**Hand-over note: transformer for a mine's underground substations**

The customer builds steel substation housings for mines and wants the active part for them: a three-phase dry-type transformer, core and coils only. Oil is banned underground. They take 150 a year. Works cost should stay near €25,000 each.

**Electrical**
- 500 kVA continuous, 10 kV to 400 V, 50 Hz, Dyn11. At shift peaks, 600 kVA.
- Ratio adjustable by ±5 % in steps of 2.5 %, by hand with the unit dead.
- It idles between shifts, so idle loss at most 450 W. The housing's vents carry away 6 kW in all.
- The 400 V switchgear breaks 15 kA. A fault at our terminals must stay below that, and the unit must survive it for 2 s.
- 75 kV impulse. Insulation class F, air at 40 °C.
- Contacts for temperature alarm and trip. 230 V is available.

**Fitting in**
- Room: 2200 long, 1300 wide, 1200 mm high. At most 3200 kg.
- Four M16 anchors on 1070 x 1070 mm.
- The 10 kV cables come down at the front, with M12 lugs. Each may hang 500 N on its terminal.
- The 400 V busbars leave at the rear: 80 mm wide, four 13.5 mm holes on a 40 mm square. Station earth: M12 lug.
- The housing guards all live parts.

**Handling and service**
- Lifted by four slings at 60° to the horizontal. Rail trucks jolt it lengthways by up to 1 g.
- Dust and damp. Fitters blow it out yearly.
- They must be able to test the core's insulation to earth without dismantling anything.
- Anything that wears must come out with the transformer in place.

**Design reasoning**

**What the idle hours and the vents ask for**

At 500 kVA the low-voltage (LV) side carries 722 A a phase. The high-voltage (HV) side draws 28.9 A a line, or 16.7 A in each delta winding. Idle loss picks the iron. Silicon steel loses roughly 0.7 W/kg at 1.3 T, so 1600 kg would idle at 1.1 kW. Amorphous ribbon loses about 0.2 W/kg, or 320 W.

Fifteen LV turns give 231/15 = 15.4 V a turn. A limb has four legs of 142 x 106 mm ribbon, about 525 cm² net at a fill of 0.87. That gives 15.4/(4.44 x 50 x 0.0525) = 1.3 T. At 1.0 T the core would grow to about 2.1 t and take the unit past 3200 kg.

**A five-limb core and rectangular coils**

Ribbon comes in few widths and is too brittle to stack, so the core is eight wound loops in two rows of four. Three middle limbs carry coils and the outer limbs return the flux. Each loop opens at a lap in the lower yoke, so it can be laced through finished coils.

Round coils resist fault forces better. Round these legs, though, the same winding build makes a coil 640 mm across instead of 514, and the unit about 2340 long. The room is 2200. Rectangular coils at 540 centres keep it to 1960, and their flats must then be supported.

**Holding the fault below 15 kA**

Impedance comes mostly from the space between the windings: 43.5 mm, plus a third of both winding builds (33 and 37.7), makes 67 mm. With a mean turn of 1.54 m and a height of 436 mm this gives about 6 %, so the fault current is 722/0.06 = 12 kA, with a peak near 31 kA.

The peak presses the LV coil inward with about 0.7 MPa (15 turns x 31 kA over 436 mm give 1.34 T). Sticks stand in line in both LV ducts, 48 mm apart on the long flats and 55 on the short ones. They lead the push to the former, and packers of 8 and 11 mm lead it on to the limb, except at the middle of each short flat, where a tie plate passes.

**The windings**

LV is copper foil, 436 x 1.3 mm, at 722/567 = 1.3 A/mm². Foil spreads its current to match the HV winding's height, which keeps axial forces low. A 10 mm duct parts eight turns from seven, and another lies inside them.

HV is 5 x 2.8 mm copper strip at 1.2 A/mm². One full-height layer would hold 84 turns and put 2 x 84 x 15.4 = 2.6 kV between layers. Four sections with at most 18 turns a layer cut that to 560 V, and 0.9 mm of glass mat parts the layers. The turns are cast in filled epoxy, which keeps out damp and dust.

The vents set both thicknesses. At 500 kVA on 616 turns the HV strip carries 17.5 A and loses, at 120 °C, 3 x 17.5² x 0.024 x 1103/13.4 = 1.8 kW. The foil loses 3 x 722² x 0.024 x 19.4/567 = 1.3 kW. Stray loss and bars add some 0.3 kW. Strip of 2.24 mm and foil of 1.2 mm would save 110 kg of copper, but lose 2.25 + 1.4 + 0.3 = 3.95 kW. With idle loss and fans the 600 kVA peaks would then give 3.95 x 1.44 + 0.36 + 0.26 = 6.3 kW, more than the vents carry.

Six brass taps on each coil's front give 680, 664, 648, 632 or 616 turns. A bolted copper link joins two neighbours. A tap switch would cost more and is not needed on a dead unit. All three HV coils are identical and share one mould design, because the delta is made outside by three sleeved copper links. That serves the cost aim.

**Clamping the coils but not the iron**

Pressure raises the loss of amorphous iron, so the core is left unclamped. It hangs on the three LV formers and two glass-epoxy yoke props, and silicone cushions only steady it. The coils are clamped between cast epoxy blocks by twelve M12 screws at 3 kN each. Silicone cushions, squeezed from 8 to 7 mm, act as the springs.

The upper clamp is a channel folded from 5 mm S235. Held only at its ends it would span 1694 mm under 36 kN: 8.0 kN m on 32.5 cm³ is 245 MPa, past yield. Six tie plates of 80 x 6 mm therefore pass through the coils and join the clamps at every coil. Add a sixth of the unit's weight to a plate's clamping force: (6 + 4.7) kN over the 271 mm² left beside the bolt and screw holes is 39 MPa. Hot coils raise a screw to 4.3 kN and the plate to 49 MPa, against a yield of 235. Spring pins round the bolts take the shear without play.

**Terminals front and rear**

The HV tabs stand on 130 mm cast posts at the front and keep 120 mm from the nearest pressure brackets. A cable's 500 N acts 178 mm beyond the rib on the post's shelf. That gives 500 x 178/(70 x 10²/6) = 76 MPa.

The LV finish bars, 80 x 8 mm copper, rise at the rear with the customer's hole pattern. A neutral bar joins the three start bars.

**Air for the peaks**

Two cross-flow fans lie under the coils, front and rear. Each blows a sheet of air over 1.3 m long at the duct mouths, where axial fans would feed only patches. Each slides out on its rails once its cable and four bolts are undone. A baffle parts inlet from outlet.

**One earth for the core**

A tinned copper tab lies between the ribbons of each loop. All eight join one strap, which leaves through the lower clamp to a single bolt outside. Boards, cushions and glass tape insulate the core elsewhere.

**Making 150 a year**

- Frame: laser-cut, folded and welded S235. No press tooling pays at this number. The clamps' dowel holes are drilled after welding.
- Boards and packers: glass-epoxy, sawn to length or routed.
- Blocks: cast in gang moulds, as 3600 a year are needed.
- Inserts: turned brass. Tap plugs: moulded.
- Bought: fans, controller, PT100 sensors, heat-shrink sleeves, spring pins, fasteners.

**Order of assembly**

1. Weld and paint the clamps; wind the LV coils; wind and cast the HV coils.
2. Nest the coils and lay the three phases on a tilting table.
3. Lace the loops, close the laps over the earth tabs, and fit the 11 mm packers, strap and tape.
4. Slide in the sill boards, yoke props and tie plates.
5. Measure, pick the shims, and bring clamps and end frames to the lying core.
6. Dowel and bolt the tie plates, bolt the end frames, set the pressure screws, fit the base and stand the unit up.
7. Fit end barriers, neutral bar, posts, links, leads, sensors and controller, then the fans.

**Check against the brief**

- 500 kVA continuous: to be tested.
- Dyn11, no oil: met by layout. 648/15 turns is 43.2, against 43.3 wanted.
- Taps: met, five settings about 2.5 % apart.
- 600 kVA at peaks: to be tested with the fans.
- Idle loss 450 W: to be tested; estimate 320 to 360 W.
- Heat 6 kW: to be tested, at 500 kVA and at the 600 kVA peaks. Copper alone gives 1.8 kW (HV, on 616 turns) and 1.3 kW (LV) at 500 kVA. The design limit is 3.7 kW of load loss and 0.36 kW idle, which leaves 0.6 kW for stray loss and bars. At the peaks that limit gives 3.7 x 1.44 + 0.36 = 5.69 kW, and the two fans add 0.26 kW: 5.95 kW.
- Class F at 40 °C: to be tested; the LV rise is estimated at under 80 K.
- Fault below 15 kA: met by calculation, 12 kA, or 14 kA with the impedance a tenth low and 10 kV on 616 turns. Surviving 2 s: heating is under 10 K; the forces are to be tested.
- 75 kV impulse: to be tested. Between the windings lie 33.5 mm of air and a 3 mm tube, but between neighbouring HV coils only 26 mm of air, whose field is to be worked out first.
- Alarm and trip contacts: met, in the bought controller.
- Dust and damp: to be tested. The HV turns are cast in resin, and the coils' ducts, 10 mm wide or more, can be blown out.
- Size: met, 1960 x 1180 x 1083 mm over lifting lugs and base, in a room of 2200 x 1300 x 1200.
- Anchors, lugs and bar ends: met. 18 mm slots lie on 1070 x 1070 mm, the HV tabs have 13 mm holes and the station earth's boss an M12 thread, and the 80 mm bars have four 13.5 mm holes on a 40 mm square.
- Mass: not shown yet. The estimate of 2900 kg is close to the 3200 allowed, so the parts' weights are to be added up before release and the first unit weighed.
- Cable load: strength met, 76 MPa in the shelf and 85 at a post rib against 235; the clamp's give is to be tested.
- Lifting: 8.2 kN a lug gives 11 MPa beside the eye and about 47 MPa at its foot, where the sling's lean bends it. So stiff a frame can hang on two of its four slings: 16.4 kN then gives 21 and about 95 MPa, against a yield of 235. The clamp's sheet under the lug is only 5 mm thick and is still to be worked out for this pull; a proof lift is to be done.
- 1 g lengthways: to be tested. The core's 16 kN presses two end cushions with 0.56 MPa.
- Core insulation test: met, one bolt.
- Wearing parts: met; fans slide out and sensors pull out of their pockets.
- Cost: not costed; materials, bought parts and hours must be priced against the €25,000. The shared HV mould, bolted taps and folded frame serve it.

Weak spots: shims and packers are picked by measurement on every unit, which costs hours. The foil's fault stress depends on how stiffly the ribbon legs back it; this stays open until it is calculated, also where the tie plates leave the short flats unbacked. The welded corners of shelves and gussets carry the highest steel stresses and need a stress calculation, with 5 kN on a shelf, and a load test.

design.py (build123d, millimetres) builds the pieces and their assembly, and ends with product, the parts list, where each made piece names the folder of its shop programs. Its other words: bodies: what moves as one, the first standing still; joins: how the copies of a body hold; joints: a tree, each at 0 in the pose drawn; order: each copy with the way it comes from, and how far; show: about six seconds of the product at work; yearly: how many are made in a year; spec: the ratings, loads, sizes and flows of such a product; drives: what moves each axis; harnesses: wires and cables with their ends, holds and runs, cut to length. Part 1 of 4:

FILE: design.py
"""Cast-resin transformer, core and coils: 500 kVA, 10 kV / 400 V, Dyn11, on a five-limb amorphous core."""
import math

from build123d import *


# ---- Rating
KVA, HV_VOLTS, LV_VOLTS, HZ, TOP_TAP = 500, 10000, 400, 50, 1.05
HV_COIL_AMPS, LV_COIL_VOLTS = round(1000 * KVA / 3 / HV_VOLTS, 1), round(LV_VOLTS / math.sqrt(3))
LV_AMPS = round(1000 * KVA / 3 / LV_COIL_VOLTS)

# ---- Base
BASE_X, BASE_L, BASE_W, BASE_H, BASE_T = 535, 1180, 100, 48, 6
ANCHOR_Y, ANCHOR_SLOT = 535, (44, 18)  # M16 anchors on 1070 x 1070
RAIL_L, RAIL_W, RAIL_T = 1390, 40, 4
FAN_Y, RAIL_Y, RAIL_BOLT_IN = 281, 95, 22  # the fan's middle; heel from there; bolt from the heel
FOOT_T, FOOT_L, FOOT_BOLT_Y = 30, 2 * (FAN_Y - RAIL_Y), 100
GUIDE_W, GUIDE_L, GUIDE_T, GUIDE_TAPER, GUIDE_PLAY, GUIDE_Z = 30, 55, 6, (20, 30), 1, 14  # taper: aside, long
CLEAT_L, CLEAT_W, CLEAT_T, CLEAT_HOLE, RAIL_BOLT_X = 40, 30, 6, 11, 610
CLEAT_X = BASE_X + (BASE_W + CLEAT_L) / 2

# ---- Frame
PLATE, BEND_R = 5, 5
FRAME_X, FRAME_Y = 980, 160
FRAME_Z0, FRAME_Z1 = BASE_H + FOOT_T, 976
UPPER_H, LOWER_H = 108, 162
SHELF_Z = FRAME_Z0 + LOWER_H
RELIEF_W, RELIEF_L = 5, 15  # where a clamp's bend ends
FLANGE_X, FLANGE_Y = 847, 270
END_Z0, END_H = FRAME_Z0 + PLATE, FRAME_Z1 - FRAME_Z0 - 2 * PLATE
EAR_T, UPPER_EAR_Z, LOWER_EAR_Z = 8, (873, END_Z0 + END_H), (END_Z0, 204)
EAR_BOLT_Y, UPPER_BOLT_Z, LOWER_BOLT_Z = (185, 248), (893, 953), (104, 164)
LUG_X, LUG_Y, LUG_W, LUG_H, LUG_T, LUG_R, LUG_HOLE, LUG_EYE = 654, 154, 90, 107, 15, 3, 38, 69
BRACKET_W, BRACKET_L, BRACKET_T, BRACKET_Z = 66, 111, 12, 870
SHELF_L, SHELF_T = 90, 10
GUSSET_T, GUSSET_NOSE, GUSSET_BEAK, UPPER_GUSSET = 6, 8, 2.5, (107, 91)  # the tip runs 7 further, over the clamp's bend
LOWER_GUSSET_L, GUSSET_HEEL, GUSSET_FOOT, GUSSET_R = 71, 12, (60, 22), 8  # foot: long, deep
CROSS_RIB_H, CROSS_RIB_T, CROSS_RIB_SNIPE, FOOT_RIB_X, FIT_UP = 28, 10, 8, 45, 1  # fit-up: the gap that a weld bridges
TIE_X, TIE_Y, TIE_L = 968, 92, 920
PLATE_BOLT_X, PLATE_BOLT_Z, PLATE_BOLT_L = 23, (135, 910), 25  # M10, behind the post seats and the fans
DOWEL_D, DOWEL_L, DOWEL_WALL, DOWEL_SLIT, DOWEL_LEAD = 13, 10, 1.2, 1, (0.4, 2)  # round each of these bolts; lead: deep, long
NUT_BAR_W, NUT_BAR_T, NUT_BAR_PLAY = 20, 12, 0.5  # play: in the tie liner
NUT_BAR_L, TIE_NOTCH = 2 * PLATE_BOLT_X + NUT_BAR_W, (28, 7, 3)  # notch, round the limb rib's heel: wide, deep, radius
TIE_PLATE_W, TIE_PLATE_T, TIE_PLATE_END, TIE_BEVEL = 80, 6, 18, 45  # end: past the bolts; bevel in degrees
TIE_PLATE_L, TIE_PLATE_Z = PLATE_BOLT_Z[1] - PLATE_BOLT_Z[0] + 2 * TIE_PLATE_END, sum(PLATE_BOLT_Z) / 2
TIE_LINER_T, TIE_LINER_RIM, TIE_PLAY = 1, 3, 3
TIE_ROOM = TIE_PLATE_W / 2 + TIE_LINER_RIM + TIE_PLAY  # boards end so far from a limb's middle
BARRIER_T, BARRIER_Z, BARRIER_BOLT_Z = 3, (250, 818), (280, 530, 780)
EARTH_X, EARTH_Z, EARTH_D, EARTH_L, EARTH_EDGE = -755, 150, 30, 36, 1
EARTH_HOLE = (12, 20, 25)  # thread, tapped, drilled
BOND_X, BOND_Z, BOND_D, BOND_L, RING_LUG_T = 770, 115, 20, 20, 0.8  # the auxiliary circuit's earth
BOND_HOLE = (6, 12, 15)  # thread, tapped, drilled

# ---- Core: two rows of four wound loops
PITCH = 540
RIBBON, EDGE_COAT, BUILD, LOOP_GAP, ROW_GAP, WINDOW_R = 142, 1, 108, 10, 2, 6
LOOP_W = RIBBON + 2 * EDGE_COAT  # as finished; up to 146 fits
LAP_PLAY = 2  # it hangs unclamped on formers and yoke props: so much is free over the laps
IRON_X, IRON_Y = BUILD + LOOP_GAP / 2, LOOP_W + ROW_GAP / 2
LIMB_X, LIMB_Y = 115, 150  # a limb's room; its four legs, 216 x 290, are laced through a bore of 226 x 312 and packed tight afterwards
RIBBON_T, SHEET_T, BAND_T = 0.025, 0.3, 0.9  # three turns of silicon steel inside and outside the ribbon are part of the build
LAP_SWELL, LAP_L, LAP_FLAT, LAP_R, TAPE_L, TAPE_T = 12, 170, 110, 25, 180, 1
WINDOW_Z0, WINDOW_H = SHELF_Z - LAP_PLAY - TAPE_T, 590
LAP_Z = WINDOW_Z0 - BUILD - LAP_SWELL
WINDOW_Z1, CORE_MID = WINDOW_Z0 + WINDOW_H, WINDOW_Z0 + WINDOW_H / 2
WIDE_WINDOW, NARROW_WINDOW = PITCH - 2 * IRON_X, 196
WIDE_X, NARROW_X = PITCH / 2, PITCH + IRON_X + NARROW_WINDOW / 2
CORE_X = NARROW_X + NARROW_WINDOW / 2 + BUILD
BOARD_L, BOARD_T, BOARD_PLAY, BOARD_R, PROP_T = 2 * (CORE_X - BUILD - WINDOW_R), 3, 8, 4, 10
YOKE_BOARD_H, YOKE_BOARD_Z, LAP_BOARD_Z = 86, 852, 152  # z: their lower edges
YOKE_BOARD_T, LAP_BOARD_T, SIDE_BOARD_T = 6, 4, 6  # the clamps and end frames pass over the core with 4 a side or more
STRIP_W, STRIP_L, BACK_BOARD_W, LIMB_PACKER_W, FACE_PACKER_W, PACKER_BEVEL = 100, 560, 280, 270, 65, 60
SLEEPER_RIM, SLEEPER_POCKET, POCKET_PLAY = 7.5, 2, 0.5
CORE_PAD, END_PAD, CORE_PAD_T, CORE_PAD_R, END_PAD_Y = (60, 270), (30, 480), 8, 10, 122
CORE_PAD_PROUD = CORE_PAD_T - SLEEPER_POCKET
SHIM_T = 3  # each shim is picked from 0 to 6, in steps of 0.5, once the laced core is measured: its cushion just touches
LOWER_SLEEPER_H = LAP_Z - TAPE_T - CORE_PAD_PROUD - SHIM_T - END_Z0
UPPER_SLEEPER_H = FRAME_Z1 - PLATE - WINDOW_Z1 - BUILD - CORE_PAD_PROUD - SHIM_T
END_SLEEPER_H = FRAME_X - PLATE - CORE_X - BOARD_T - CORE_PAD_PROUD - SHIM_T
CORE_TAB_W, CORE_TAB_T, CORE_TAB_X, CORE_TAB_UP, CORE_TAB_IN, CORE_TAB_FOOT = 20, 0.5, 40, 10, 40, 20  # x: from the lap's middle; up, in: into the ribbon
STRAP_W, STRAP_T, STRAP_R, STRAP_KNEE_X, STRAP_HOLE = 20, 1, 2, 895, 32
CORE_LUG, CORE_LUG_T, CORE_LUG_W, CORE_LUG_BOLT = 40, 4, 30, 24  # an angle under the lower clamp's tongue

# ---- Coils. A layer is (inside, outside), measured from the limb.
COIL_Z0, COIL_H, WINDING_H = 300, 494, 436
COIL_Z1, MARGIN = COIL_Z0 + COIL_H, (COIL_H - WINDING_H) / 2
FORMER, INNER_PACK, OUTER_PACK, WRAP, TUBE = (6, 11), (21, 33), (43, 54), (54, 55.5), (72, 75)
LV_TURNS, FOIL_T = 15, 1.3  # 8 inside the middle duct, 7 outside it; 15.4 V a turn, 1.31 T
HV_WIRE, ENAMEL, LAYER_MAT, HV_LAYERS = (5, 2.8), 0.16, 0.9, 10  # glass mat lies between all layers, which differ by 560 V at most
END_TURNS, TAPPED_TURNS = 18, 16  # in a layer of an end section and of a tapped one, where a layer is one step of 2.5%
HV_HALF = HV_LAYERS * (END_TURNS + TAPPED_TURNS)  # the link's five places give 680, 664, 648, 632 and 616 turns
LAYER_T = HV_WIRE[1] + ENAMEL
HV_BODY, HV_MESH = (92, 142), (96, 97.5)
MESH_FOOT_W = 80
HV_WINDING = (HV_MESH[1], HV_MESH[1] + HV_LAYERS * LAYER_T + (HV_LAYERS - 1) * LAYER_MAT)
HV_BANDAGE, LEAD_WINDOW = (HV_WINDING[1], HV_WINDING[1] + 2), (160, 270, 10)
FORMER_H = WINDOW_Z1 - SHELF_Z - 2 * BOARD_T
BOARD_Y = LIMB_Y + FORMER[1]
STICK, SIDE_STICKS, FACE_STICKS, BULGE_X = 10, (7, 48), (5, 55), 90  # on a long and on a short flat: how many, pitch
INNER_DUCT, MIDDLE_DUCT = (FORMER[1], INNER_PACK[0]), (INNER_PACK[1], OUTER_PACK[0])
INNER_CORNER, OUTER_CORNER = (46, (45,)), (22, (27, 63))  # corner sticks, in degrees: wide, places round the corner
SPACER_W, SPACER_H, SPACER_SUNK = 20, 18, 3  # sunk: from the coil's end
TUBE_SPACER_IN, COIL_SPACER_IN = 10, 55  # from the ends of the flats: staggered, so that air lies in series with each
CROSSOVER_Y = (-138, -102)  # where the foil climbs over the middle duct, between the first two sticks past a corner
SECTION_GAP, TAPPED_H, RING_NOTCHES, RING_PORT = 18, 90, ((50, 6), (160, 15)), 8  # notches, at the bore and outside: wide, deep
END_SECTION_H = (WINDING_H - 3 * SECTION_GAP) / 2 - TAPPED_H
PANEL_Y, PANEL_W, PANEL_ROOT_W, PANEL_R = 323, 140, 186, 12
BOSS_H, BOSS_ROOT_D, BOSS_D = 17, 35, 27
INSERT_PROUD, COIL_EDGE_R, RESIN_EDGE_R = 1, 3, 2
FACE_Y = PANEL_Y + BOSS_H + INSERT_PROUD
TAP_Z, TAP_X, TAP_STEP, TERMINAL_Z = 554, 30, 30, 161
TAPS = [(TAP_X * (1 if k % 2 else -1), (k - 2.5) * TAP_STEP) for k in range(6)]  # left: the lower half's taps, right: the upper half's
TERMINALS = [(0, -TERMINAL_Z), (0, TERMINAL_Z)]
TAP_SPAN, TAP_ANGLE = math.hypot(2 * TAP_X, TAP_STEP), math.degrees(math.atan2(TAP_STEP, 2 * TAP_X))
TERMINAL_INSERT, TAP_INSERT, POST_INSERT = (10, 18, 28, 18, 23), (8, 16, 28, 19, 22), (10, 18, 40, 17, 22)  # thread, across, long, tapped, drilled
INSERT_EDGE, INSERT_GROOVE = 0.5, (4, 1.5, 4)  # groove: wide, deep, from the back
TAIL_R, TAIL_CLEAR, TAIL_Y, TAIL_STEP, TAIL_LAP, TAIL_LANE = 2.5, 3, 295, 14, 7, 65  # the winding's own conductor, led out

# ---- Blocks
BLOCK_X, BLOCK_W, BLOCK_R, BLOCK_Y0, BLOCK_Y1, SCREW_Y = 131, 60, 4, 162, 277, 225
CUSHION_T, CUSHION_SET = 8, 7  # silicone of 50 Shore A: free, and as the pressure screw squeezes it
UPPER_BLOCK_H, NOSE_L, NOSE_DROP, NOSE_LIFT = 30, 6, 8, 2
BLOCK_SHIM_T = 2  # picked from 0.5 to 4, in steps of 0.25: the measured gap, and 0.4 for the shelf's give
LOWER_BLOCK_H = COIL_Z0 - CUSHION_SET - BLOCK_SHIM_T - SHELF_Z
PEG_D, PEG_H, SPIGOT_H, SPIGOT_HOLE = 14, 16, 10, 15
PEG_Y = [round(LIMB_Y + math.sqrt(r**2 - (BLOCK_X - LIMB_X) ** 2) - SCREW_Y, 1) for r in ((WRAP[1] + TUBE[0]) / 2, (TUBE[1] + HV_BODY[0]) / 2)]
DISC_D, DISC_T, DISC_SINK, PRESSURE_SCREW_L = 24, 5, 7, 65
DISC_Z = COIL_Z1 + CUSHION_SET + UPPER_BLOCK_H - DISC_SINK

# ---- HV connections
POST_Z, POST_L, POST_D, POST_CORE_D, POST_FOOT, POST_RIBS, RIB_PITCH = 910, 130, 60, 44, 14, 9, 12
RIB_GAP, RIB_FLANK, RIB_R = 5, 2, 1.5
SEAT_W, POST_SEAT, POST_SEAT_T = 70, (67, 72), 10  # seat: deep, high
POST_RIB, POST_RIB_T, LIMB_RIB_HEEL = (24, 62), 10, (15, 75, 46)  # rib: deep, high, behind the seat; heel: flat, long, high
TAB_Y = FRAME_Y + POST_SEAT[0] + POST_L  # the bare tab keeps 120 from the pressure brackets, for 75 kV
TAB_W, TAB_T, TAB_R, TAB_DOWN, TAB_UP, TAB_EYE, TAB_HOLE = 28, 5, 2, 48, 86, 70, 13
LINK_D, LINK_R, LEAD_D, SIDE_LEAD_R, TOP_LEAD_R, HV_SLEEVE_T = 10, 25, 8, 28, 20, 1.25
LONG_LINK_R = (120, 250, LINK_R, LINK_R)
FLAT_T, FLAT_W, FLAT_RUN = 0.4, 1.96, 1.2  # a flattened rod end, in rod diameters
FLAT_L, FLAT_R, RUN_OUT_ARC = 32, 0.1, 6
EYE_IN, BARE_L = 13, 28  # from a link's tip to its bolt and its sleeve
PALM_W, PALM_T, PALM_L, BARREL_AT, BARREL_D, BARREL_BORE, BARREL_L, BARREL_RUN = 18, 3, 12, 18, 11, 8.1, 16, 4  # brazing lug M10 for rod 8
LINK_Y, PALM_Y = FACE_Y + FLAT_T * LINK_D / 2, FACE_Y + FLAT_T * LINK_D
LEAD_Y = PALM_Y + BARREL_D / 2
KNEE_X, KNEE_Z, LINK_OUT = 74, 22, 86
SHORT_LINK = [(0, 0, 0), (KNEE_X, 0, -KNEE_Z), (PITCH - KNEE_X, 0, 2 * TERMINAL_Z + KNEE_Z), (PITCH, 0, 2 * TERMINAL_Z)]
LONG_LINK = [(0, 0, 0), (72, 0, -40), (222, -LINK_OUT, -140), (952, -LINK_OUT, -344), (1018, 0, -334), (2 * PITCH, 0, -2 * TERMINAL_Z)]
LEAD_TOP = POST_Z - TAB_DOWN + FLAT_L - TAP_Z - TERMINAL_Z
LEAD_JOG = TAB_Y + TAB_T + FLAT_T * LEAD_D / 2 - LEAD_Y
SIDE_LEAD = [(0, 0, 0), (-92, 0, 18), (0, -LEAD_JOG, 112), (0, -LEAD_JOG, LEAD_TOP)]
TOP_LEAD = [(0, 0, 0), (-6, 0, 46), (-48, 0, 80), (0, -LEAD_JOG, 112), (0, -LEAD_JOG, LEAD_TOP)]
TAP_LINK_L, TAP_LINK_W, TAP_LINK_T = 104, 22, 3
PLUG_D, PLUG_H, PLUG_R = 22, 10, 6
PLUG_STEM, PLUG_THREAD_IN, PLUG_WALL, PLUG_CORE, PLUG_DRAFT, PLUG_SLOT = 16, 3, 2.6, 4.5, 1, (9, 1.6, 1.2)
PLUG_FLOOR, PLUG_ROOT_R = 1.5, 0.5  # floor: under the slot

# ---- LV connections
BAR_W, BAR_T, BAR_R, BAR_TOP = 80, 8, 12, 1003
PAD_EDGE, PAD_PITCH = 20, 40  # bar end 80
NEUTRAL_Y, NEUTRAL_PAD_X, BARE_W, FINISH_Y = 268, -270, 90, 334
SLEEVE_T = 1
START_KNEE_Z, FINISH_KNEE_Z, CRANK_SLEEVE_Z = 860, 836, (COIL_Z1, 886)
BAR_Z0 = COIL_Z0 + MARGIN
NEUTRAL_Z, STANDOFF_Z = BAR_TOP - BAR_W / 2, BAR_TOP - PAD_EDGE - PAD_PITCH
STANDOFF_L, STANDOFF_D, FLUTE_R, FLUTE_PITCH = 70, 36, 4.5, 14
BRACE_L, BRACE_DOWN = FINISH_Y - NEUTRAL_Y - 2 * BAR_T, 94
BRACE_INSERT = (8, 16, 20, 12, 16)
NEUTRAL_SEAT = (NEUTRAL_Y - STANDOFF_L - FRAME_Y, 28)

# ---- Fans, about the middle of their feet
FAN_Z = BASE_H + RAIL_T
FAN_X, FAN_W, FAN_H, FAN_FLANGE, FAN_T = 667, 150, 165, 20, 1.5
FAN_BOLT_X, FAN_BOLT_Y = 678, 64
AXLE_Y, AXLE_Z, AXLE_D = 4, 76, 8
AXLE_PLAY, END_PLAY, AXLE_STUBS, BEARING_CUP = 0.06, 0.2, (48, 18), (40, 16)  # stubs: motor end, far end
IMPELLER_D, IMPELLER_L, BLADES, IMPELLER_DISCS = 110, 1322, 24, 9
BLADE_HEEL, BLADE_TIP, BLADE_FACES = (42, 0), (53.5, -5), [(48, 0.4), (47.6, -0.6)]
SCROLL, SCROLL_ENDS = [(22, 16), (-45, 24), (-69, 80), (-61, 152)], ((-1, -0.4), (0, 1))
SKIRT = [(-68.2, 84), (-70, 20), (-74, 16), (-74, 10)]
TONGUE, FAN_BEND_R = [(46, 119), (33, 128), (41, 148), (41, 158)], 2
GRILLE_H, GRILLE_KNEE, GRILLE_T, MESH_X, MESH_PITCH, MESH_BAR, MESH_ROWS = 175, -40, 0.8, 660, 10, 3, (0, 1, 3, 1)
VANE, VANE_Y = [(0, 138), (0, 146), (22, 172)], (-38, -14, 10)  # they lean the jet 40 degrees inward, onto the coils' ducts
BAFFLE_W, BAFFLE_T, BAFFLE_Z, BAFFLE_PLAY, BAFFLE_CORNER = 84, 3, 181, 4, 25  # play: to the fan's end plates
LIP_H, RIVETS, RIVET_PITCH, RIVET_HEAD = 18, 11, 118, (6.5, 1.2)
TYPE_PLATE, TYPE_PLATE_Z = (82, 32, 0.5), 129  # long, high, thick
MOTOR_D, MOTOR_L, MOTOR_R, MOTOR_BOSS = 100, 42, 14, (36, 8, 4)  # boss: across, high, radius
MOTOR_VENTS, VENT_CIRCLE, VENT_D, VENT_DEEP = 8, 56, 9, 4
FAN_BLOCK, FAN_BLOCK_AT, FAN_TIE_Y = (26, 40, 22), (-34, 142), 40
MOTOR_LEAD_D, MOTOR_LEAD_R = 3, 16
MOTOR_LEAD = [(0, 0, 0), (0, 0, 39), (26, -47, 39), (28, -47, -32), (-16, -47, -66), (-16, -12, -66)]  # from the terminal block

# ---- Temperature control
SENSOR_X, SENSOR_Y, SENSOR_D, SENSOR_L = 66, LIMB_Y + sum(MIDDLE_DUCT) / 2, 5, 150
SENSOR_HEAD, SENSOR_HEAD_D, POCKET_BORE, POCKET_L = 16, 8, 6, 160
CONTROL_X, CONTROL_Z, CONTROL = 914, 560, (90, 180, 64)
CONTROL_BOLT_X, CONTROL_BOLT_Z, CONTROL_EAR_T, CONTROL_PAD = 30, 102, 2, (90, 20, 12)
CONTROL_R, DISPLAY, DISPLAY_UP, KEYS, KEY_PITCH, KEY = 5, (66, 34, 2), 45, 4, 18, (10, 3)
SENSOR_SOCKET, FAN_SOCKET, EARTH_TERMINAL, FAN_SOCKET_AT = (32, 6, 13), (20, 6, 12), (8, 6, 12), (20, 22)  # at: aside, from the back
SUPPLY_SOCKET, SUPPLY_SOCKET_OUT, SUPPLY_POLES, POLE_PITCH, POLE = (46, 12, 10), 50, 7, 5.08, (4, 7, 8)
SUPPLY_PLUG, POLE_PLAY, WIRE_ENTRY, POLE_SCREW = (15, 10), 0.2, (2.8, 7), (3.4, 1.5)  # plug: thick, long; entries and screws: across, deep
PLUG_SCREW, PLUG_SCREW_HEAD, PLUG_SCREW_SLOT = (2.5, 14), (4.5, 1.8), (0.6, 0.8)  # thread and length; across and high; wide and deep
PLUG_SCREW_SPAN, SOCKET_THREAD = (SUPPLY_POLES + 1) * POLE_PITCH, 5
BRIDGE_W, BRIDGE_T, BRIDGE_L, BRIDGE_H, BRIDGE_FOOT = 12, 2, 28, 14, 18
LOOM_Y, LOOM_Z, LOOM_DIP, FAN_CABLE_Z, LOOM_HOLE = 180, 902, 18, 165, 20  # the loom dips under the tie plates' bolts; the bushings' flanges keep 8 from the gussets' seams
GROMMET_WALL, GROMMET_FLANGE, GROMMET_BARB, GROMMET_SLIT = 1.5, (24, 2), (0.6, 3), 1.5  # flange: across, thick; barb: high, long
GROMMET_GRIP = 6.4  # takes the gusset with its paint

# ---- Standard fasteners
HEX = {6: (10, 4, 5.2), 8: (13, 5.3, 6.8), 10: (16, 6.4, 8.4), 12: (18, 7.5, 10.8), 16: (24, 10, 14.8)}  # flats, head, nut
WASHER = {6: (6.4, 12, 1.6), 12: (13, 24, 2.5)}  # ISO 7089
CONICAL = {6: (6.4, 14, 1.5), 8: (8.4, 18, 2), 10: (10.5, 23, 2.5), 12: (13, 29, 3), 16: (17, 39, 4)}  # DIN 6796, pressed flat
SPRING_WASHER = (12.2, 21.1, 2.5)  # DIN 127 M12, pressed flat
TOOTHED_WASHER, WASHER_TEETH = (6.4, 11, 0.7), (8, 1.4, 1.2)  # DIN 6797 A M6, pressed flat; teeth: how many, gaps wide, deep
THIN_NUT = 6  # ISO 4035 M12
SUNK_SCREW, SUNK_HEAD_D, SUNK_SOCKET, COUNTERSINK = (6, 16), 13.44, (4, 2.2), 14  # ISO 10642: thread and length; socket: flats, deep
WELD_NUT, WELD_NUT_HOLE = {8: (14, 6.5, 10.4, 0.9)}, {8: 10.5}  # DIN 929: flats, height, pilot across and long
NYLON_NUT = (9.4, 7)  # ISO 7040 M6: collar, height
TAP_DRILL = {6: 5, 8: 6.8, 10: 8.5, 12: 10.2, 16: 14}
COARSE = {2.5: 0.45, 6: 1, 8: 1.25, 10: 1.5, 12: 1.75, 16: 2}
DRILL_POINT, MOUTH = 118, 0.3  # a blind hole's end; the chamfer past a thread's root
CLEAR = {6: 6.6, 8: 9, 10: 11, 12: 13.5, 16: 17.5}

ON_FLOOR = (Align.CENTER, Align.CENTER, Align.MIN)
PHASES = (-PITCH, 0, PITCH)
BOTH = (-1, 1)


# ======== Shapes that several pieces share
def plate(length, width, thick, holes=(), corner=0):
    """A flat piece about its middle, on z = 0; holes are (x, y, diameter)."""
    with BuildPart() as piece:
        with BuildSketch() as outline:
            Rectangle(length, width)
            if corner:
                fillet(outline.vertices(), corner)
            for x, y, d in holes:
                with Locations((x, y)):
                    Circle(d / 2, mode=Mode.SUBTRACT)
        extrude(amount=thick)
    return piece.part


def bevelled(width, length, thick, angles):
    """A strip along y, on z = 0, whose two ends lean in toward its top face by these angles."""
    first, last = (thick * math.tan(math.radians(angle)) for angle in angles)
    with BuildPart() as piece:
        with BuildSketch(Plane.YZ):
            Polygon((-length / 2, 0), (length / 2, 0), (length / 2 - last, thick), (first - length / 2, thick), align=None)
        extrude(amount=width / 2, both=True)
    return piece.part


def angle_bar(leg, wall, length):
    """With its heel on the x axis."""
    with BuildPart() as piece:
        with BuildSketch(Plane.YZ):
            Rectangle(leg, wall, align=Align.MIN)
            Rectangle(wall, leg, align=Align.MIN)
        extrude(amount=length / 2, both=True)
    return piece.part


def ring(bore, outside, thick):
    with BuildPart() as piece:
        with BuildSketch():
            Circle(outside / 2)
            if bore:
                Circle(bore / 2, mode=Mode.SUBTRACT)
        extrude(amount=thick)
    return piece.part


def folded(points, thick, radius):
    """The section of a sheet folded along these middle-line points, with that inside radius."""
    corners = [Vector(p) for p in points]
    ways = [(b - a).normalized() for a, b in zip(corners, corners[1:])]
    with BuildSketch() as section:
        with BuildLine():
            for face in BOTH:
                aside = [Vector(-way.Y, way.X) * face * thick / 2 for way in ways]
                here = corners[0] + aside[0]
                for k, corner in enumerate(corners[1:-1]):
                    setback = (radius + thick / 2) * math.tan(math.radians(ways[k].get_angle(ways[k + 1]) / 2))
                    flat = Line(here, corner - ways[k] * setback + aside[k])
                    here = corner + ways[k + 1] * setback + aside[k + 1]
                    TangentArc(flat @ 1, here, tangent=ways[k])
                Line(here, corners[-1] + aside[-1])
            for end in (0, -1):
                Line(corners[end] - aside[end], corners[end] + aside[end])
        make_face()
    return section.sketch


def strip(line, width, thick, radius):
    with BuildPart() as piece:
        extrude(Plane.XZ * folded(line, thick, radius), amount=width / 2, both=True)
    return piece.part


def tapped_hole(size, tapped, drilled):
    """The room of a blind tapped hole, down from z = 0."""
    root, core = size / 2, TAP_DRILL[size] / 2
    point = drilled + core / math.tan(math.radians(DRILL_POINT / 2))
    with BuildPart() as room:
        with BuildSketch(Plane.XZ):
            Polygon((0, -point), (core, -drilled), (core, -tapped), (root, -tapped), (root, -MOUTH), (root + MOUTH, 0), (0, 0), align=None)
        revolve(axis=Axis.Z)
    return room.part


def round_limb(distance):
    """The outline that runs round a limb at this distance."""
    with BuildSketch() as outline:
        RectangleRounded(2 * (LIMB_X + distance), 2 * (LIMB_Y + distance), distance)
    return outline.sketch


def layer(span, height):
    with BuildPart() as piece:
        with BuildSketch():
            add(round_limb(span[1]))
            add(round_limb(span[0]), mode=Mode.SUBTRACT)
        extrude(amount=height)
    return piece.part


def bent_wire(points, d, radius):
    with BuildPart() as piece:
        with BuildLine() as path:
            FilletPolyline(*points, radius=radius)
        with BuildSketch(Plane(points[0], z_dir=Vector(points[1]) - Vector(points[0]))):
            Circle(d / 2)
        sweep(path=path.wire())
    return piece.part


def hexagon(size, height):
    flats = HEX[size][0]
    corner = flats / math.sqrt(3)
    edge = 0.8 * (corner - flats / 2)
    with BuildPart() as piece:
        with BuildSketch():
            RegularPolygon(corner, 6)
        extrude(amount=height)
        with BuildSketch(Plane.XZ):
            Polygon((0, 0), (flats / 2 - 0.1, 0), (corner + 0.1, edge), (corner + 0.1, height - edge), (flats / 2 - 0.1, height), (0, height), align=None)
        revolve(axis=Axis.Z, mode=Mode.INTERSECT)
    return piece.part


def make_bolt(size, length):
    with BuildPart() as piece:
        with BuildSketch():
            Circle(size / 2)
        extrude(amount=-length)
        chamfer(piece.edges().sort_by(Axis.Z)[0], 0.6)
        add(hexagon(size, HEX[size][1]))
    return piece.part


def make_sunk_screw():
    (size, length), (flats, deep) = SUNK_SCREW, SUNK_SOCKET
    with BuildPart() as piece:
        with BuildSketch(Plane.XZ):
            Polygon((0, 0), (0, -length), (size / 2, -length), (size / 2, (size - SUNK_HEAD_D) / 2), (SUNK_HEAD_D / 2, 0), align=None)
        revolve(axis=Axis.Z)
        chamfer(piece.edges().sort_by(Axis.Z)[0], 0.6)
        with BuildSketch():
            RegularPolygon(flats / 2, 6, major_radius=False)
        extrude(amount=-deep, mode=Mode.SUBTRACT)
    return piece.part


def make_nut(size, height):
    with BuildPart() as piece:
        add(hexagon(size, height))
        Hole(size / 2)
    return piece.part


def make_nylon_nut():
    with BuildPart() as piece:
        add(hexagon(6, HEX[6][2]))
        Cylinder(NYLON_NUT[0] / 2, NYLON_NUT[1], align=ON_FLOOR)
        fillet(piece.edges().sort_by(Axis.Z)[-1], COARSE[6])
        Hole(3)
    return piece.part


def make_weld_nut(size):
    flats, height, pilot, pilot_l = WELD_NUT[size]
    with BuildPart() as piece:
        with BuildSketch():
            RegularPolygon(flats / 2, 6, major_radius=False)
        extrude(amount=height)
        with BuildSketch():
            Circle(pilot / 2)
        extrude(amount=-pilot_l)
        Hole(size / 2)
    return piece.part


def make_toothed_washer():
    (bore, outside, thick), (teeth, gap, deep) = TOOTHED_WASHER, WASHER_TEETH
    with BuildPart() as piece:
        with BuildSketch():
            Circle(outside / 2)
            Circle(bore / 2, mode=Mode.SUBTRACT)
            with PolarLocations(outside / 2, teeth):
                Rectangle(2 * deep, gap, mode=Mode.SUBTRACT)
        extrude(amount=thick)
    return piece.part


def make_tie_rod():
    with BuildPart() as piece:
        with BuildSketch():
            Circle(4)
        extrude(amount=-TIE_L)
        chamfer(piece.edges().filter_by(GeomType.CIRCLE), 0.6)
    return piece.part


# ======== Base
FOOT_HOLES = [(0, s * FOOT_BOLT_Y) for s in BOTH]
RAIL_HOLES = [(s * RAIL_BOLT_X, RAIL_BOLT_IN) for s in BOTH]
RAIL_FAN_HOLES = [(s * FAN_BOLT_X, RAIL_Y - FAN_BOLT_Y) for s in BOTH]


def make_base_channel():
    with BuildPart() as piece:
        with BuildSketch(Plane.XZ):
            Rectangle(BASE_W, BASE_H, align=(Align.CENTER, Align.MIN))
            Rectangle(BASE_W - 2 * BASE_T, BASE_H - BASE_T, align=(Align.CENTER, Align.MIN), mode=Mode.SUBTRACT)
        extrude(amount=BASE_L / 2, both=True)
        with BuildSketch(Plane.XY.offset(BASE_H)):
            with GridLocations(0, 2 * ANCHOR_Y, 1, 2):
                SlotOverall(*ANCHOR_SLOT, rotation=90)
            with Locations(*FOOT_HOLES):
                Circle(CLEAR[16] / 2)
        extrude(amount=-BASE_T, mode=Mode.SUBTRACT)
    return piece.part


def make_rail_cleat():
    """Welded beside a base channel, where a spanner reaches its bolt: with four bolts out, a fan slides away on its rails."""
    return plate(CLEAT_L, CLEAT_W, CLEAT_T, [(RAIL_BOLT_X - CLEAT_X, 0, CLEAT_HOLE)])


def make_foot():  # tapped M16
    """Runs out past both legs of the clamp; its ends stop the fans' rails over their bolt holes."""
    return plate(BASE_W, FOOT_L, FOOT_T, [(x, y, 16) for x, y in FOOT_HOLES])


def make_fan_rail():
    with BuildPart() as piece:
        add(angle_bar(RAIL_W, RAIL_T, RAIL_L))
        with Locations(*RAIL_HOLES):
            Hole(WELD_NUT_HOLE[8] / 2)
        with Locations(*RAIL_FAN_HOLES):
            Hole(CLEAR[6] / 2)
    return piece.part


def make_rail_guide():
    """Two stand out from an inner rail, and centre the fan between the feet as it is pushed home."""
    aside, long = GUIDE_TAPER
    with BuildPart() as piece:
        with BuildSketch():
            Polygon((0, 0), (-GUIDE_W, 0), (-GUIDE_W, -GUIDE_L), (-aside, -GUIDE_L), (0, long - GUIDE_L), align=None)
        extrude(amount=GUIDE_T / 2, both=True)
    return piece.part


# ======== Frame
WALL_Y, END_WALL_X = FRAME_Y - PLATE / 2, FRAME_X - FLANGE_X - PLATE / 2
END_LINE = [(PLATE / 2, -FLANGE_Y), (PLATE / 2, -WALL_Y), (END_WALL_X, -WALL_Y), (END_WALL_X, WALL_Y), (PLATE / 2, WALL_Y), (PLATE / 2, FLANGE_Y)]
BRACKET_HOLE = (0, SCREW_Y - FRAME_Y - BRACKET_L / 2)
CONTROL_PAD_HOLES = [(s * CONTROL_BOLT_X, 0) for s in BOTH]


def clamp_line(depth):
    return [(-WALL_Y, depth), (-WALL_Y, PLATE / 2), (WALL_Y, PLATE / 2), (WALL_Y, depth)]


def clamp(depth, holes=()):
    """A channel, open upward, whose web runs on as a tongue over each end frame."""
    with BuildPart() as piece:
        extrude(Plane.YZ * folded(clamp_line(depth), PLATE, BEND_R), amount=FLANGE_X, both=True)
        with BuildSketch():
            with GridLocations(FRAME_X + FLANGE_X, 0, 2, 1):
                Rectangle(FRAME_X - FLANGE_X, 2 * FRAME_Y)
            with GridLocations(2 * FLANGE_X + RELIEF_W, 2 * FRAME_Y, 2, 2):
                SlotOverall(2 * RELIEF_L, RELIEF_W, rotation=90, mode=Mode.SUBTRACT)
        extrude(amount=PLATE)
        with GridLocations(2 * TIE_X, 2 * TIE_Y, 2, 2):
            Hole(CLEAR[8] / 2)
        for x, y, d in holes:
            with Locations((x, y)):
                Hole(d / 2)
    return piece.part


STRAP_HOLES = [(STRAP_KNEE_X, 0, STRAP_HOLE)]
LOWER_DOWELS, UPPER_DOWELS = ([(x + s * PLATE_BOLT_X, z) for x in PHASES for s in BOTH] for z in (PLATE_BOLT_Z[0] - FRAME_Z0, FRAME_Z1 - PLATE_BOLT_Z[1]))


def dowelled(channel, dowels):
    """Both legs are drilled for the tie plates' dowels."""
    with BuildPart() as piece:
        add(channel)
        with Locations(*[Plane.XZ * Pos(x, z) for x, z in dowels]):
            Hole(DOWEL_D / 2)
    return piece.part


def make_upper_clamp():
    return dowelled(clamp(UPPER_H), UPPER_DOWELS)


def make_lower_clamp():
    return dowelled(clamp(LOWER_H, STRAP_HOLES), LOWER_DOWELS)


def make_end_frame():
    """A hat section round the outer limb, with its flanges' face on x = 0."""
    with BuildPart() as piece:
        extrude(folded(END_LINE, PLATE, BEND_R), amount=END_H, dir=(0, 0, 1))
        with BuildSketch(Plane.YZ):
            with Locations(*[(s * y, z - END_Z0) for s in BOTH for y in EAR_BOLT_Y for z in LOWER_BOLT_Z + UPPER_BOLT_Z]):
                Circle(CLEAR[12] / 2)
            with Locations(*[(s * EAR_BOLT_Y[1], z - END_Z0) for s in BOTH for z in BARRIER_BOLT_Z]):
                Circle(CLEAR[8] / 2)
        extrude(amount=PLATE, mode=Mode.SUBTRACT)
    return piece.part


TIE_HOLES, TIE_SCREW_HOLES = ([(x, z - TIE_PLATE_Z) for z in PLATE_BOLT_Z for x in across] for across in ((-PLATE_BOLT_X, PLATE_BOLT_X), (0,)))
NUT_BAR_HOLES = [(-PLATE_BOLT_X, 10), (PLATE_BOLT_X, 10), (0, SUNK_SCREW[0])]  # x, thread


def tie_blank():
    wide, deep, radius = TIE_NOTCH
    with BuildPart() as piece:
        with BuildSketch():
            Rectangle(TIE_PLATE_W, TIE_PLATE_L)
            with Locations((0, TIE_PLATE_L / 2)):
                RectangleRounded(wide, 2 * deep, radius, mode=Mode.SUBTRACT)
        extrude(amount=TIE_PLATE_T)
    return piece.part


def make_tie_plate():
    """Slid through a coil once the core is laced, it takes the pressure screws' force and the hanging weight from clamp to clamp, by two dowels at each end.
    It lies on the limb, 3 clear of the clamps' legs as they pass over its bevels, until its bolts draw it out against them."""
    blank, bevels = tie_blank(), bevelled(TIE_PLATE_W, TIE_PLATE_L, TIE_PLATE_T, (TIE_BEVEL, TIE_BEVEL))
    with BuildPart() as piece:
        add(blank)
        add(bevels, mode=Mode.INTERSECT)
        with Locations(*TIE_HOLES):
            Hole(DOWEL_D / 2)
        with Locations(*[(x, y, TIE_PLATE_T) for x, y in TIE_SCREW_HOLES]):
            CounterSinkHole(CLEAR[6] / 2, COUNTERSINK / 2, counter_sink_angle=90)
    return piece.part


def nut_bar_blank():
    with BuildPart() as piece:
        with BuildSketch():
            SlotOverall(NUT_BAR_L, NUT_BAR_W)
        extrude(amount=NUT_BAR_T)
    return piece.part


def make_nut_bar():  # tapped M10 and M6
    """Screwed behind a tie plate's end once that is through the coil; it lies between two loops' round corners, 7 or more clear of them."""
    with BuildPart() as piece:
        add(nut_bar_blank())
        for x, size in NUT_BAR_HOLES:
            with Locations((x, 0)):
                Hole(size / 2)
    return piece.part


def make_plate_dowel():
    """A slotted spring pin round a bolt, through the clamp's leg and the tie plate: it bears the shear, and leaves no play."""
    outside, (deep, long) = DOWEL_D / 2, DOWEL_LEAD
    with BuildPart() as piece:
        with BuildSketch(Plane.XZ):
            Polygon((outside - DOWEL_WALL, 0), (outside - DOWEL_WALL, -DOWEL_L), (outside - deep, -DOWEL_L), (outside, long - DOWEL_L), (outside, 0), align=None)
        revolve(axis=Axis.Z)
        Box(DOWEL_D, DOWEL_SLIT, DOWEL_L, align=(Align.MIN, Align.CENTER, Align.MAX), mode=Mode.SUBTRACT)
    return piece.part


def make_tie_liner():
    """Insulates a tie plate from the ribbon's edges; its forked ends keep the nut bars from turning."""
    with BuildPart() as piece:
        with BuildSketch():
            Rectangle(TIE_PLATE_W + 2 * TIE_LINER_RIM, TIE_PLATE_L)
            with GridLocations(0, TIE_PLATE_L, 1, 2):
                RectangleRounded(NUT_BAR_L + 2 * NUT_BAR_PLAY, 2 * (TIE_PLATE_END + NUT_BAR_PLAY) + NUT_BAR_W, NUT_BAR_W / 2 + NUT_BAR_PLAY, mode=Mode.SUBTRACT)
        extrude(amount=TIE_LINER_T)
    return piece.part


def ear(span, bolt_z):
    middle_y, middle_z = (FRAME_Y + FLANGE_Y) / 2, sum(span) / 2
    return plate(FLANGE_Y - FRAME_Y, span[1] - span[0], EAR_T, [(y - middle_y, z - middle_z, CLEAR[12]) for y in EAR_BOLT_Y for z in bolt_z])


def make_upper_ear():
    return ear(UPPER_EAR_Z, UPPER_BOLT_Z)


def make_lower_ear():
    return ear(LOWER_EAR_Z, LOWER_BOLT_Z)


def make_lifting_lug():
    with BuildPart() as piece:
        with BuildSketch() as outline:
            Rectangle(LUG_W, LUG_H, align=(Align.CENTER, Align.MIN))
            fillet(outline.vertices().group_by(Axis.Y)[-1], LUG_R)
            with Locations((0, LUG_EYE)):
                Circle(LUG_HOLE / 2, mode=Mode.SUBTRACT)
        extrude(amount=LUG_T)
    return piece.part


def make_pressure_bracket():  # tapped M12
    return plate(BRACKET_W, BRACKET_L, BRACKET_T, [(*BRACKET_HOLE, 12)])


def make_block_shelf():  # the hole takes the lower block's spigot
    return plate(BRACKET_W, SHELF_L, SHELF_T, [(0, SCREW_Y - FRAME_Y - SHELF_L / 2, SPIGOT_HOLE)])


def gusset(length, outline, cable=0):
    """Its bracket lies along x and the clamp's leg along y; cable: how far from the bracket a cable passes through."""
    with BuildPart() as piece:
        with BuildSketch():
            Polygon((0, 0), (length, 0), (length, GUSSET_NOSE), *outline, align=None)
            if cable:
                with Locations((LOOM_Y - FRAME_Y, cable)):
                    Circle(LOOM_HOLE / 2, mode=Mode.SUBTRACT)
        extrude(amount=GUSSET_T / 2, both=True)
    return piece.part


def upper_gusset(cable=0):
    """Its beak is welded over the clamp's bend, and leads the pressure screw's thrust into the web."""
    length, height = UPPER_GUSSET
    return gusset(length, [(GUSSET_NOSE, height), (-GUSSET_BEAK, height), (0, height - GUSSET_BEAK)], cable)


def make_front_gusset():
    return upper_gusset()


def make_rear_gusset():  # the sensor cables pass through it
    return upper_gusset(LOOM_Z - BRACKET_Z - BRACKET_T)


def make_lower_gusset():
    """Its foot reaches under the clamp, and leads the shelf's moment into the cross rib."""
    under, (long, deep) = LOWER_H - SHELF_T, GUSSET_FOOT
    blank = gusset(LOWER_GUSSET_L, [(GUSSET_HEEL, under + deep), (-long / 2, under + deep), (-long, under + GUSSET_NOSE), (-long, under), (0, under)], SHELF_Z - SHELF_T - FAN_CABLE_Z)
    with BuildPart() as piece:
        add(blank)
        fillet(piece.edges().filter_by(Axis.Z).sort_by_distance((0, under))[0], GUSSET_R)
    return piece.part


def cross_rib(heel=None):
    """Holds a clamp's legs from inside; it is welded with the legs on a gauge bar."""
    end = FRAME_Y - PLATE - FIT_UP
    with BuildPart() as piece:
        with BuildSketch() as outline:
            Rectangle(2 * end, CROSS_RIB_H, align=(Align.CENTER, Align.MIN))
            chamfer(outline.vertices().group_by(Axis.Y)[0], CROSS_RIB_SNIPE)
            if heel:
                flat, long, high = heel
                Polygon((-end, CROSS_RIB_H), (long - end, CROSS_RIB_H), (flat - end, high), (-end, high), align=None)
        extrude(amount=CROSS_RIB_T / 2, both=True)
    return piece.part


def make_cross_rib():
    """One lies at each gusset, and over each edge of a foot."""
    return cross_rib()


def make_limb_rib():
    """Its heel reaches down between two loops' round corners, and backs the post rib."""
    return cross_rib(LIMB_RIB_HEEL)


def make_air_baffle():
    """Closes the gap from the lower clamp's leg, on y = 0, to the fan's tongue: the fan draws from below it, and the ducts open above it."""
    heel = FRAME_Z0 - GUSSET_FOOT[1]
    reach = GUSSET_HEEL + (LOWER_GUSSET_L - GUSSET_HEEL) * (BAFFLE_Z + BAFFLE_T - heel) / (SHELF_Z - SHELF_T - GUSSET_NOSE - heel)
    with BuildPart() as piece:
        with BuildSketch() as outline:
            Rectangle(2 * (FAN_X - BAFFLE_PLAY), BAFFLE_W, align=(Align.CENTER, Align.MIN))
            chamfer(outline.vertices().group_by(Axis.Y)[-1], BAFFLE_CORNER)
            with Locations(*[(x, 0) for x in GUSSET_X[1:-1]]):
                Rectangle(GUSSET_T + 2 * FIT_UP, 2 * round(reach + FIT_UP), mode=Mode.SUBTRACT)
        extrude(amount=BAFFLE_T)
    return piece.part


def make_post_rib():
    """Stands on the post's shelf, and leads the cable's moment up the clamp's leg to the limb rib."""
    deep, high = POST_RIB
    with BuildPart() as piece:
        with BuildSketch():
            Polygon((0, 0), (deep, 0), (deep / 2, high), (0, high), align=None)
        extrude(amount=POST_RIB_T / 2, both=True)
    return piece.part


def make_post_shelf():
    return plate(SEAT_W, POST_SEAT[0] - POST_SEAT_T, POST_SEAT_T)


def make_post_seat():
    """Stands upright at the end of its shelf."""
    return plate(SEAT_W, POST_SEAT[1], POST_SEAT_T, [(0, POST_Z - BRACKET_Z - POST_SEAT[1] / 2, CLEAR[10])])


SEAT_SIDE, SEAT_BACK = (SEAT_W - PLATE) / 2, NEUTRAL_SEAT[0] - PLATE / 2
SEAT_LINE = [(-SEAT_SIDE, 0), (-SEAT_SIDE, SEAT_BACK), (SEAT_SIDE, SEAT_BACK), (SEAT_SIDE, 0)]


def make_neutral_seat():
    """A stirrup whose legs stand on z = 0; a standoff is bolted to its back."""
    with BuildPart() as piece:
        add(strip(SEAT_LINE, NEUTRAL_SEAT[1], PLATE, BEND_R))
        Hole(CLEAR[8] / 2)
    return piece.part


def boss(across, long, sizes):
    hole = tapped_hole(*sizes)
    with BuildPart() as piece:
        with BuildSketch():
            Circle(across / 2)
        extrude(amount=-long)
        chamfer(piece.edges().filter_by(GeomType.CIRCLE), EARTH_EDGE)
        add(hole, mode=Mode.SUBTRACT)
    return piece.part


def make_earth_boss():  # takes the station earth's lug M12
    return boss(EARTH_D, EARTH_L, EARTH_HOLE)


def make_bonding_boss():  # takes the ring M6 of the controller's earth wire
    return boss(BOND_D, BOND_L, BOND_HOLE)


def make_controller_pad():  # tapped M6
    return plate(*CONTROL_PAD, [(x, y, 6) for x, y in CONTROL_PAD_HOLES])


BRIDGE_HALF = [(BRIDGE_L / 2, BRIDGE_H - BRIDGE_T / 2), (BRIDGE_L / 2, BRIDGE_T / 2), (BRIDGE_L / 2 + BRIDGE_FOOT, BRIDGE_T / 2)]
BRIDGE_LINE = [(-x, z) for x, z in BRIDGE_HALF[::-1]] + BRIDGE_HALF


def make_tie_bridge():
    return strip(BRIDGE_LINE, BRIDGE_W, BRIDGE_T, BRIDGE_T)


def make_grommet():
    """A snap bushing: its four fingers catch behind the gusset."""
    seat, face, (across, thick), (barb, nose) = LOOM_HOLE / 2 - 0.1, GUSSET_T / 2, GROMMET_FLANGE, GROMMET_BARB
    bore, catch = seat - GROMMET_WALL, face - GROMMET_GRIP
    with BuildPart() as piece:
        with BuildSketch(Plane.XZ) as section:
            Polygon((bore, face + thick), (bore, catch - nose), (seat - barb, catch - nose), (seat + barb, catch), (seat, catch), (seat, face),
                    (across / 2, face), (across / 2, face + thick), align=None)
            chamfer(section.vertices().group_by(Axis.Y)[-1], thick / 2)
        revolve(axis=Axis.Z)
        with BuildSketch(Plane.XY.offset(face - 1)):
            with PolarLocations(seat, 4):
                Rectangle(across / 4, GROMMET_SLIT)
        extrude(amount=-GROMMET_GRIP - nose, mode=Mode.SUBTRACT)
    return piece.part


def make_end_barrier():
    holes = [(s * EAR_BOLT_Y[1], z - sum(BARRIER_Z) / 2, CLEAR[8]) for s in BOTH for z in BARRIER_BOLT_Z]
    return plate(2 * FLANGE_Y, BARRIER_Z[1] - BARRIER_Z[0], BARRIER_T, holes)


# ======== Core
def round_window(window, distance):
    """The outline of the turn that lies at this distance from a loop's window."""
    with BuildSketch() as outline:
        RectangleRounded(window + 2 * distance, WINDOW_H + 2 * distance, WINDOW_R + distance)
    return outline.sketch


def over_lap(window, inward=0):
    """A loop's outside: it swells under the lower yoke, where the ribbons' ends overlap."""
    yoke = -WINDOW_H / 2 - BUILD
    with BuildSketch() as outline:
        add(round_window(window, BUILD))
        Polygon((-LAP_L / 2, yoke), (-LAP_FLAT / 2, yoke - LAP_SWELL), (LAP_FLAT / 2, yoke - LAP_SWELL), (LAP_L / 2, yoke), align=None)
        fillet(outline.vertices().filter_by_position(Axis.X, -LAP_L / 2 - 1, LAP_L / 2 + 1), LAP_R)
        if inward:
            offset(amount=-inward)
    return outline.sketch


def core_ring(inside, outside):
    with BuildPart() as piece:
        with BuildSketch():
            add(outside)
            add(inside, mode=Mode.SUBTRACT)
        extrude(amount=LOOP_W / 2, both=True)
    return piece.part


def core_liner(window):
    """Keeps the window square, and the brittle ribbon off the coil."""
    return core_ring(round_window(window, 0), round_window(window, BAND_T))


CORE_TAB_PLACE = Pos(CORE_TAB_X, LAP_Z - CORE_MID, -LOOP_W / 2) * Rot(0, -90, 0) * Rot(-90, 0, 0)  # under the lap, at the edge that faces the other row
CORE_TAB_LINE = [(CORE_TAB_IN, CORE_TAB_UP), (-ROW_GAP / 2, CORE_TAB_UP), (-ROW_GAP / 2, -CORE_TAB_T / 2), (CORE_TAB_FOOT, -CORE_TAB_T / 2)]


def make_earth_tab():
    """Laid between the bare ribbons as a lap is closed, and pinched there by the band; its foot is soldered to the earth strap."""
    return strip(CORE_TAB_LINE, CORE_TAB_W, CORE_TAB_T, CORE_TAB_T)


def core_loop(window):
    ribbon, tab = core_ring(round_window(window, BAND_T), over_lap(window, BAND_T)), CORE_TAB_PLACE * make_earth_tab()
    with BuildPart() as piece:
        add(ribbon)
        add(tab, mode=Mode.SUBTRACT)
    return piece.part


def core_band(window):
    """Draws the lap shut once the loop is laced through its coils."""
    return core_ring(over_lap(window, BAND_T), over_lap(window))


def make_wide_core_liner():
    return core_liner(WIDE_WINDOW)


def make_narrow_core_liner():
    return core_liner(NARROW_WINDOW)


def make_wide_core_loop():
    return core_loop(WIDE_WINDOW)


def make_narrow_core_loop():
    return core_loop(NARROW_WINDOW)


def make_wide_core_band():
    return core_band(WIDE_WINDOW)


def make_narrow_core_band():
    return core_band(NARROW_WINDOW)

def taped_yoke(wall):
    """The laps of both rows and the earth strap beneath them, grown all round by wall."""
    high, under = BUILD + LAP_SWELL, -CORE_TAB_T - STRAP_T
    with BuildPart() as piece:
        for x, rise in ((-TAPE_L / 2, LAP_SWELL), (-LAP_FLAT / 2, 0), (LAP_FLAT / 2, 0), (TAPE_L / 2, LAP_SWELL)):
            half = [(STRAP_W / 2, under - wall), (STRAP_W / 2 + CORE_TAB_FOOT, -wall), (IRON_Y + wall, rise - wall), (IRON_Y + wall, high + wall)]
            with BuildSketch(Plane.YZ.offset(x)):
                Polygon(*half, *[(-y, z) for y, z in half[::-1]], align=None)
        loft(ruled=True)
    return piece.part


def make_lap_wrap():
    """Glass tape over the whole lap holds in flakes of ribbon and carries the earth strap; the roll passes through the 63 between yoke and coils."""
    outside, inside = taped_yoke(TAPE_T), taped_yoke(0)
    with BuildPart() as piece:
        add(outside)
        add(inside, mode=Mode.SUBTRACT)
    return piece.part


def window_board(end, deep):
    """Lies between a yoke and the formers' ends, from the limb at x = 0 to end, and so deep from the front; its horns reach round the limbs."""
    with BuildPart() as piece:
        with BuildSketch():
            with Locations((TIE_ROOM, -BOARD_Y)):
                Rectangle(end - TIE_ROOM, deep, align=Align.MIN)
            with Locations((0, 0), (PITCH, 0)):
                RectangleRounded(2 * (IRON_X + WINDOW_R), 2 * (IRON_Y + BOARD_PLAY), BOARD_R, mode=Mode.SUBTRACT)
        extrude(amount=BOARD_T)
    return piece.part


def make_wide_window_board():
    return window_board(PITCH - TIE_ROOM, 2 * BOARD_Y)


def make_narrow_window_board():
    return window_board(BOARD_L / 2 - PITCH, 2 * BOARD_Y)


def make_wide_sill_board():
    """The lower boards are halves, slid in from front and rear once the laps are taped."""
    return window_board(PITCH - TIE_ROOM, BOARD_Y)


def make_narrow_sill_board():
    return window_board(BOARD_L / 2 - PITCH, BOARD_Y)


def make_yoke_prop():
    """Stands over the lower clamp's legs beside an outer limb, as high as a former: the outer loops hang on it and on the former."""
    return plate(2 * BOARD_Y, FORMER_H, PROP_T)


def lining(end, thick):
    """Lies between a yoke and a clamp's leg, from the tie plate at x = 0 to end."""
    with BuildPart() as piece:
        with BuildSketch():
            with Locations((TIE_ROOM, 0)):
                Rectangle(end - TIE_ROOM, YOKE_BOARD_H, align=Align.MIN)
        extrude(amount=thick / 2, both=True)
    return piece.part


def make_long_yoke_board():
    return lining(PITCH - TIE_ROOM, YOKE_BOARD_T)


def make_short_yoke_board():
    return lining(FLANGE_X - PITCH, YOKE_BOARD_T)


def make_long_lap_board():
    return lining(PITCH - TIE_ROOM, LAP_BOARD_T)


def make_short_lap_board():
    return lining(FLANGE_X - PITCH, LAP_BOARD_T)


def make_row_separator():
    return plate(BOARD_L, STRIP_W, ROW_GAP)


def make_loop_separator():
    """Picked for a hand's push, and slid down between two laced loops, whose round corners lead it in: it spreads their legs onto the limb packers."""
    return plate(2 * IRON_Y, STRIP_L, LOOP_GAP)


def make_limb_separator():
    return plate(STRIP_W, STRIP_L, ROW_GAP)


LIMB_PACKER = (LIMB_PACKER_W, STRIP_L, LIMB_X + FORMER[0] - IRON_X, (0, PACKER_BEVEL))
FACE_PACKER = (FACE_PACKER_W, STRIP_L, LIMB_Y + FORMER[0] - IRON_Y, (0, PACKER_BEVEL))


def make_limb_packer():
    """Backs the former's long flat on the limb against a short circuit's inward push; the legs come in over its bevel."""
    return bevelled(*LIMB_PACKER)


def make_face_packer():
    """Picked for a hand's push, and slid up between the laced limb and its former: it backs the short flat."""
    return bevelled(*FACE_PACKER)


def make_limb_side_board():
    return plate(STRIP_W, STRIP_L, SIDE_BOARD_T)


def make_limb_back_board():
    return plate(BACK_BOARD_W, STRIP_L, BOARD_T)


def sleeper(pad, height):
    """Lies on its shim between core and frame, with a pocket for the cushion that steadies the core."""
    with BuildPart() as piece:
        Box(pad[0] + 2 * SLEEPER_RIM, pad[1] + 2 * SLEEPER_RIM, height, align=ON_FLOOR)
        with BuildSketch(Plane.XY.offset(height)):
            RectangleRounded(pad[0] + 2 * POCKET_PLAY, pad[1] + 2 * POCKET_PLAY, CORE_PAD_R + POCKET_PLAY)
        extrude(amount=-SLEEPER_POCKET, mode=Mode.SUBTRACT)
    return piece.part


def make_lower_sleeper():
    return sleeper(CORE_PAD, LOWER_SLEEPER_H)


def make_upper_sleeper():
    return sleeper(CORE_PAD, UPPER_SLEEPER_H)
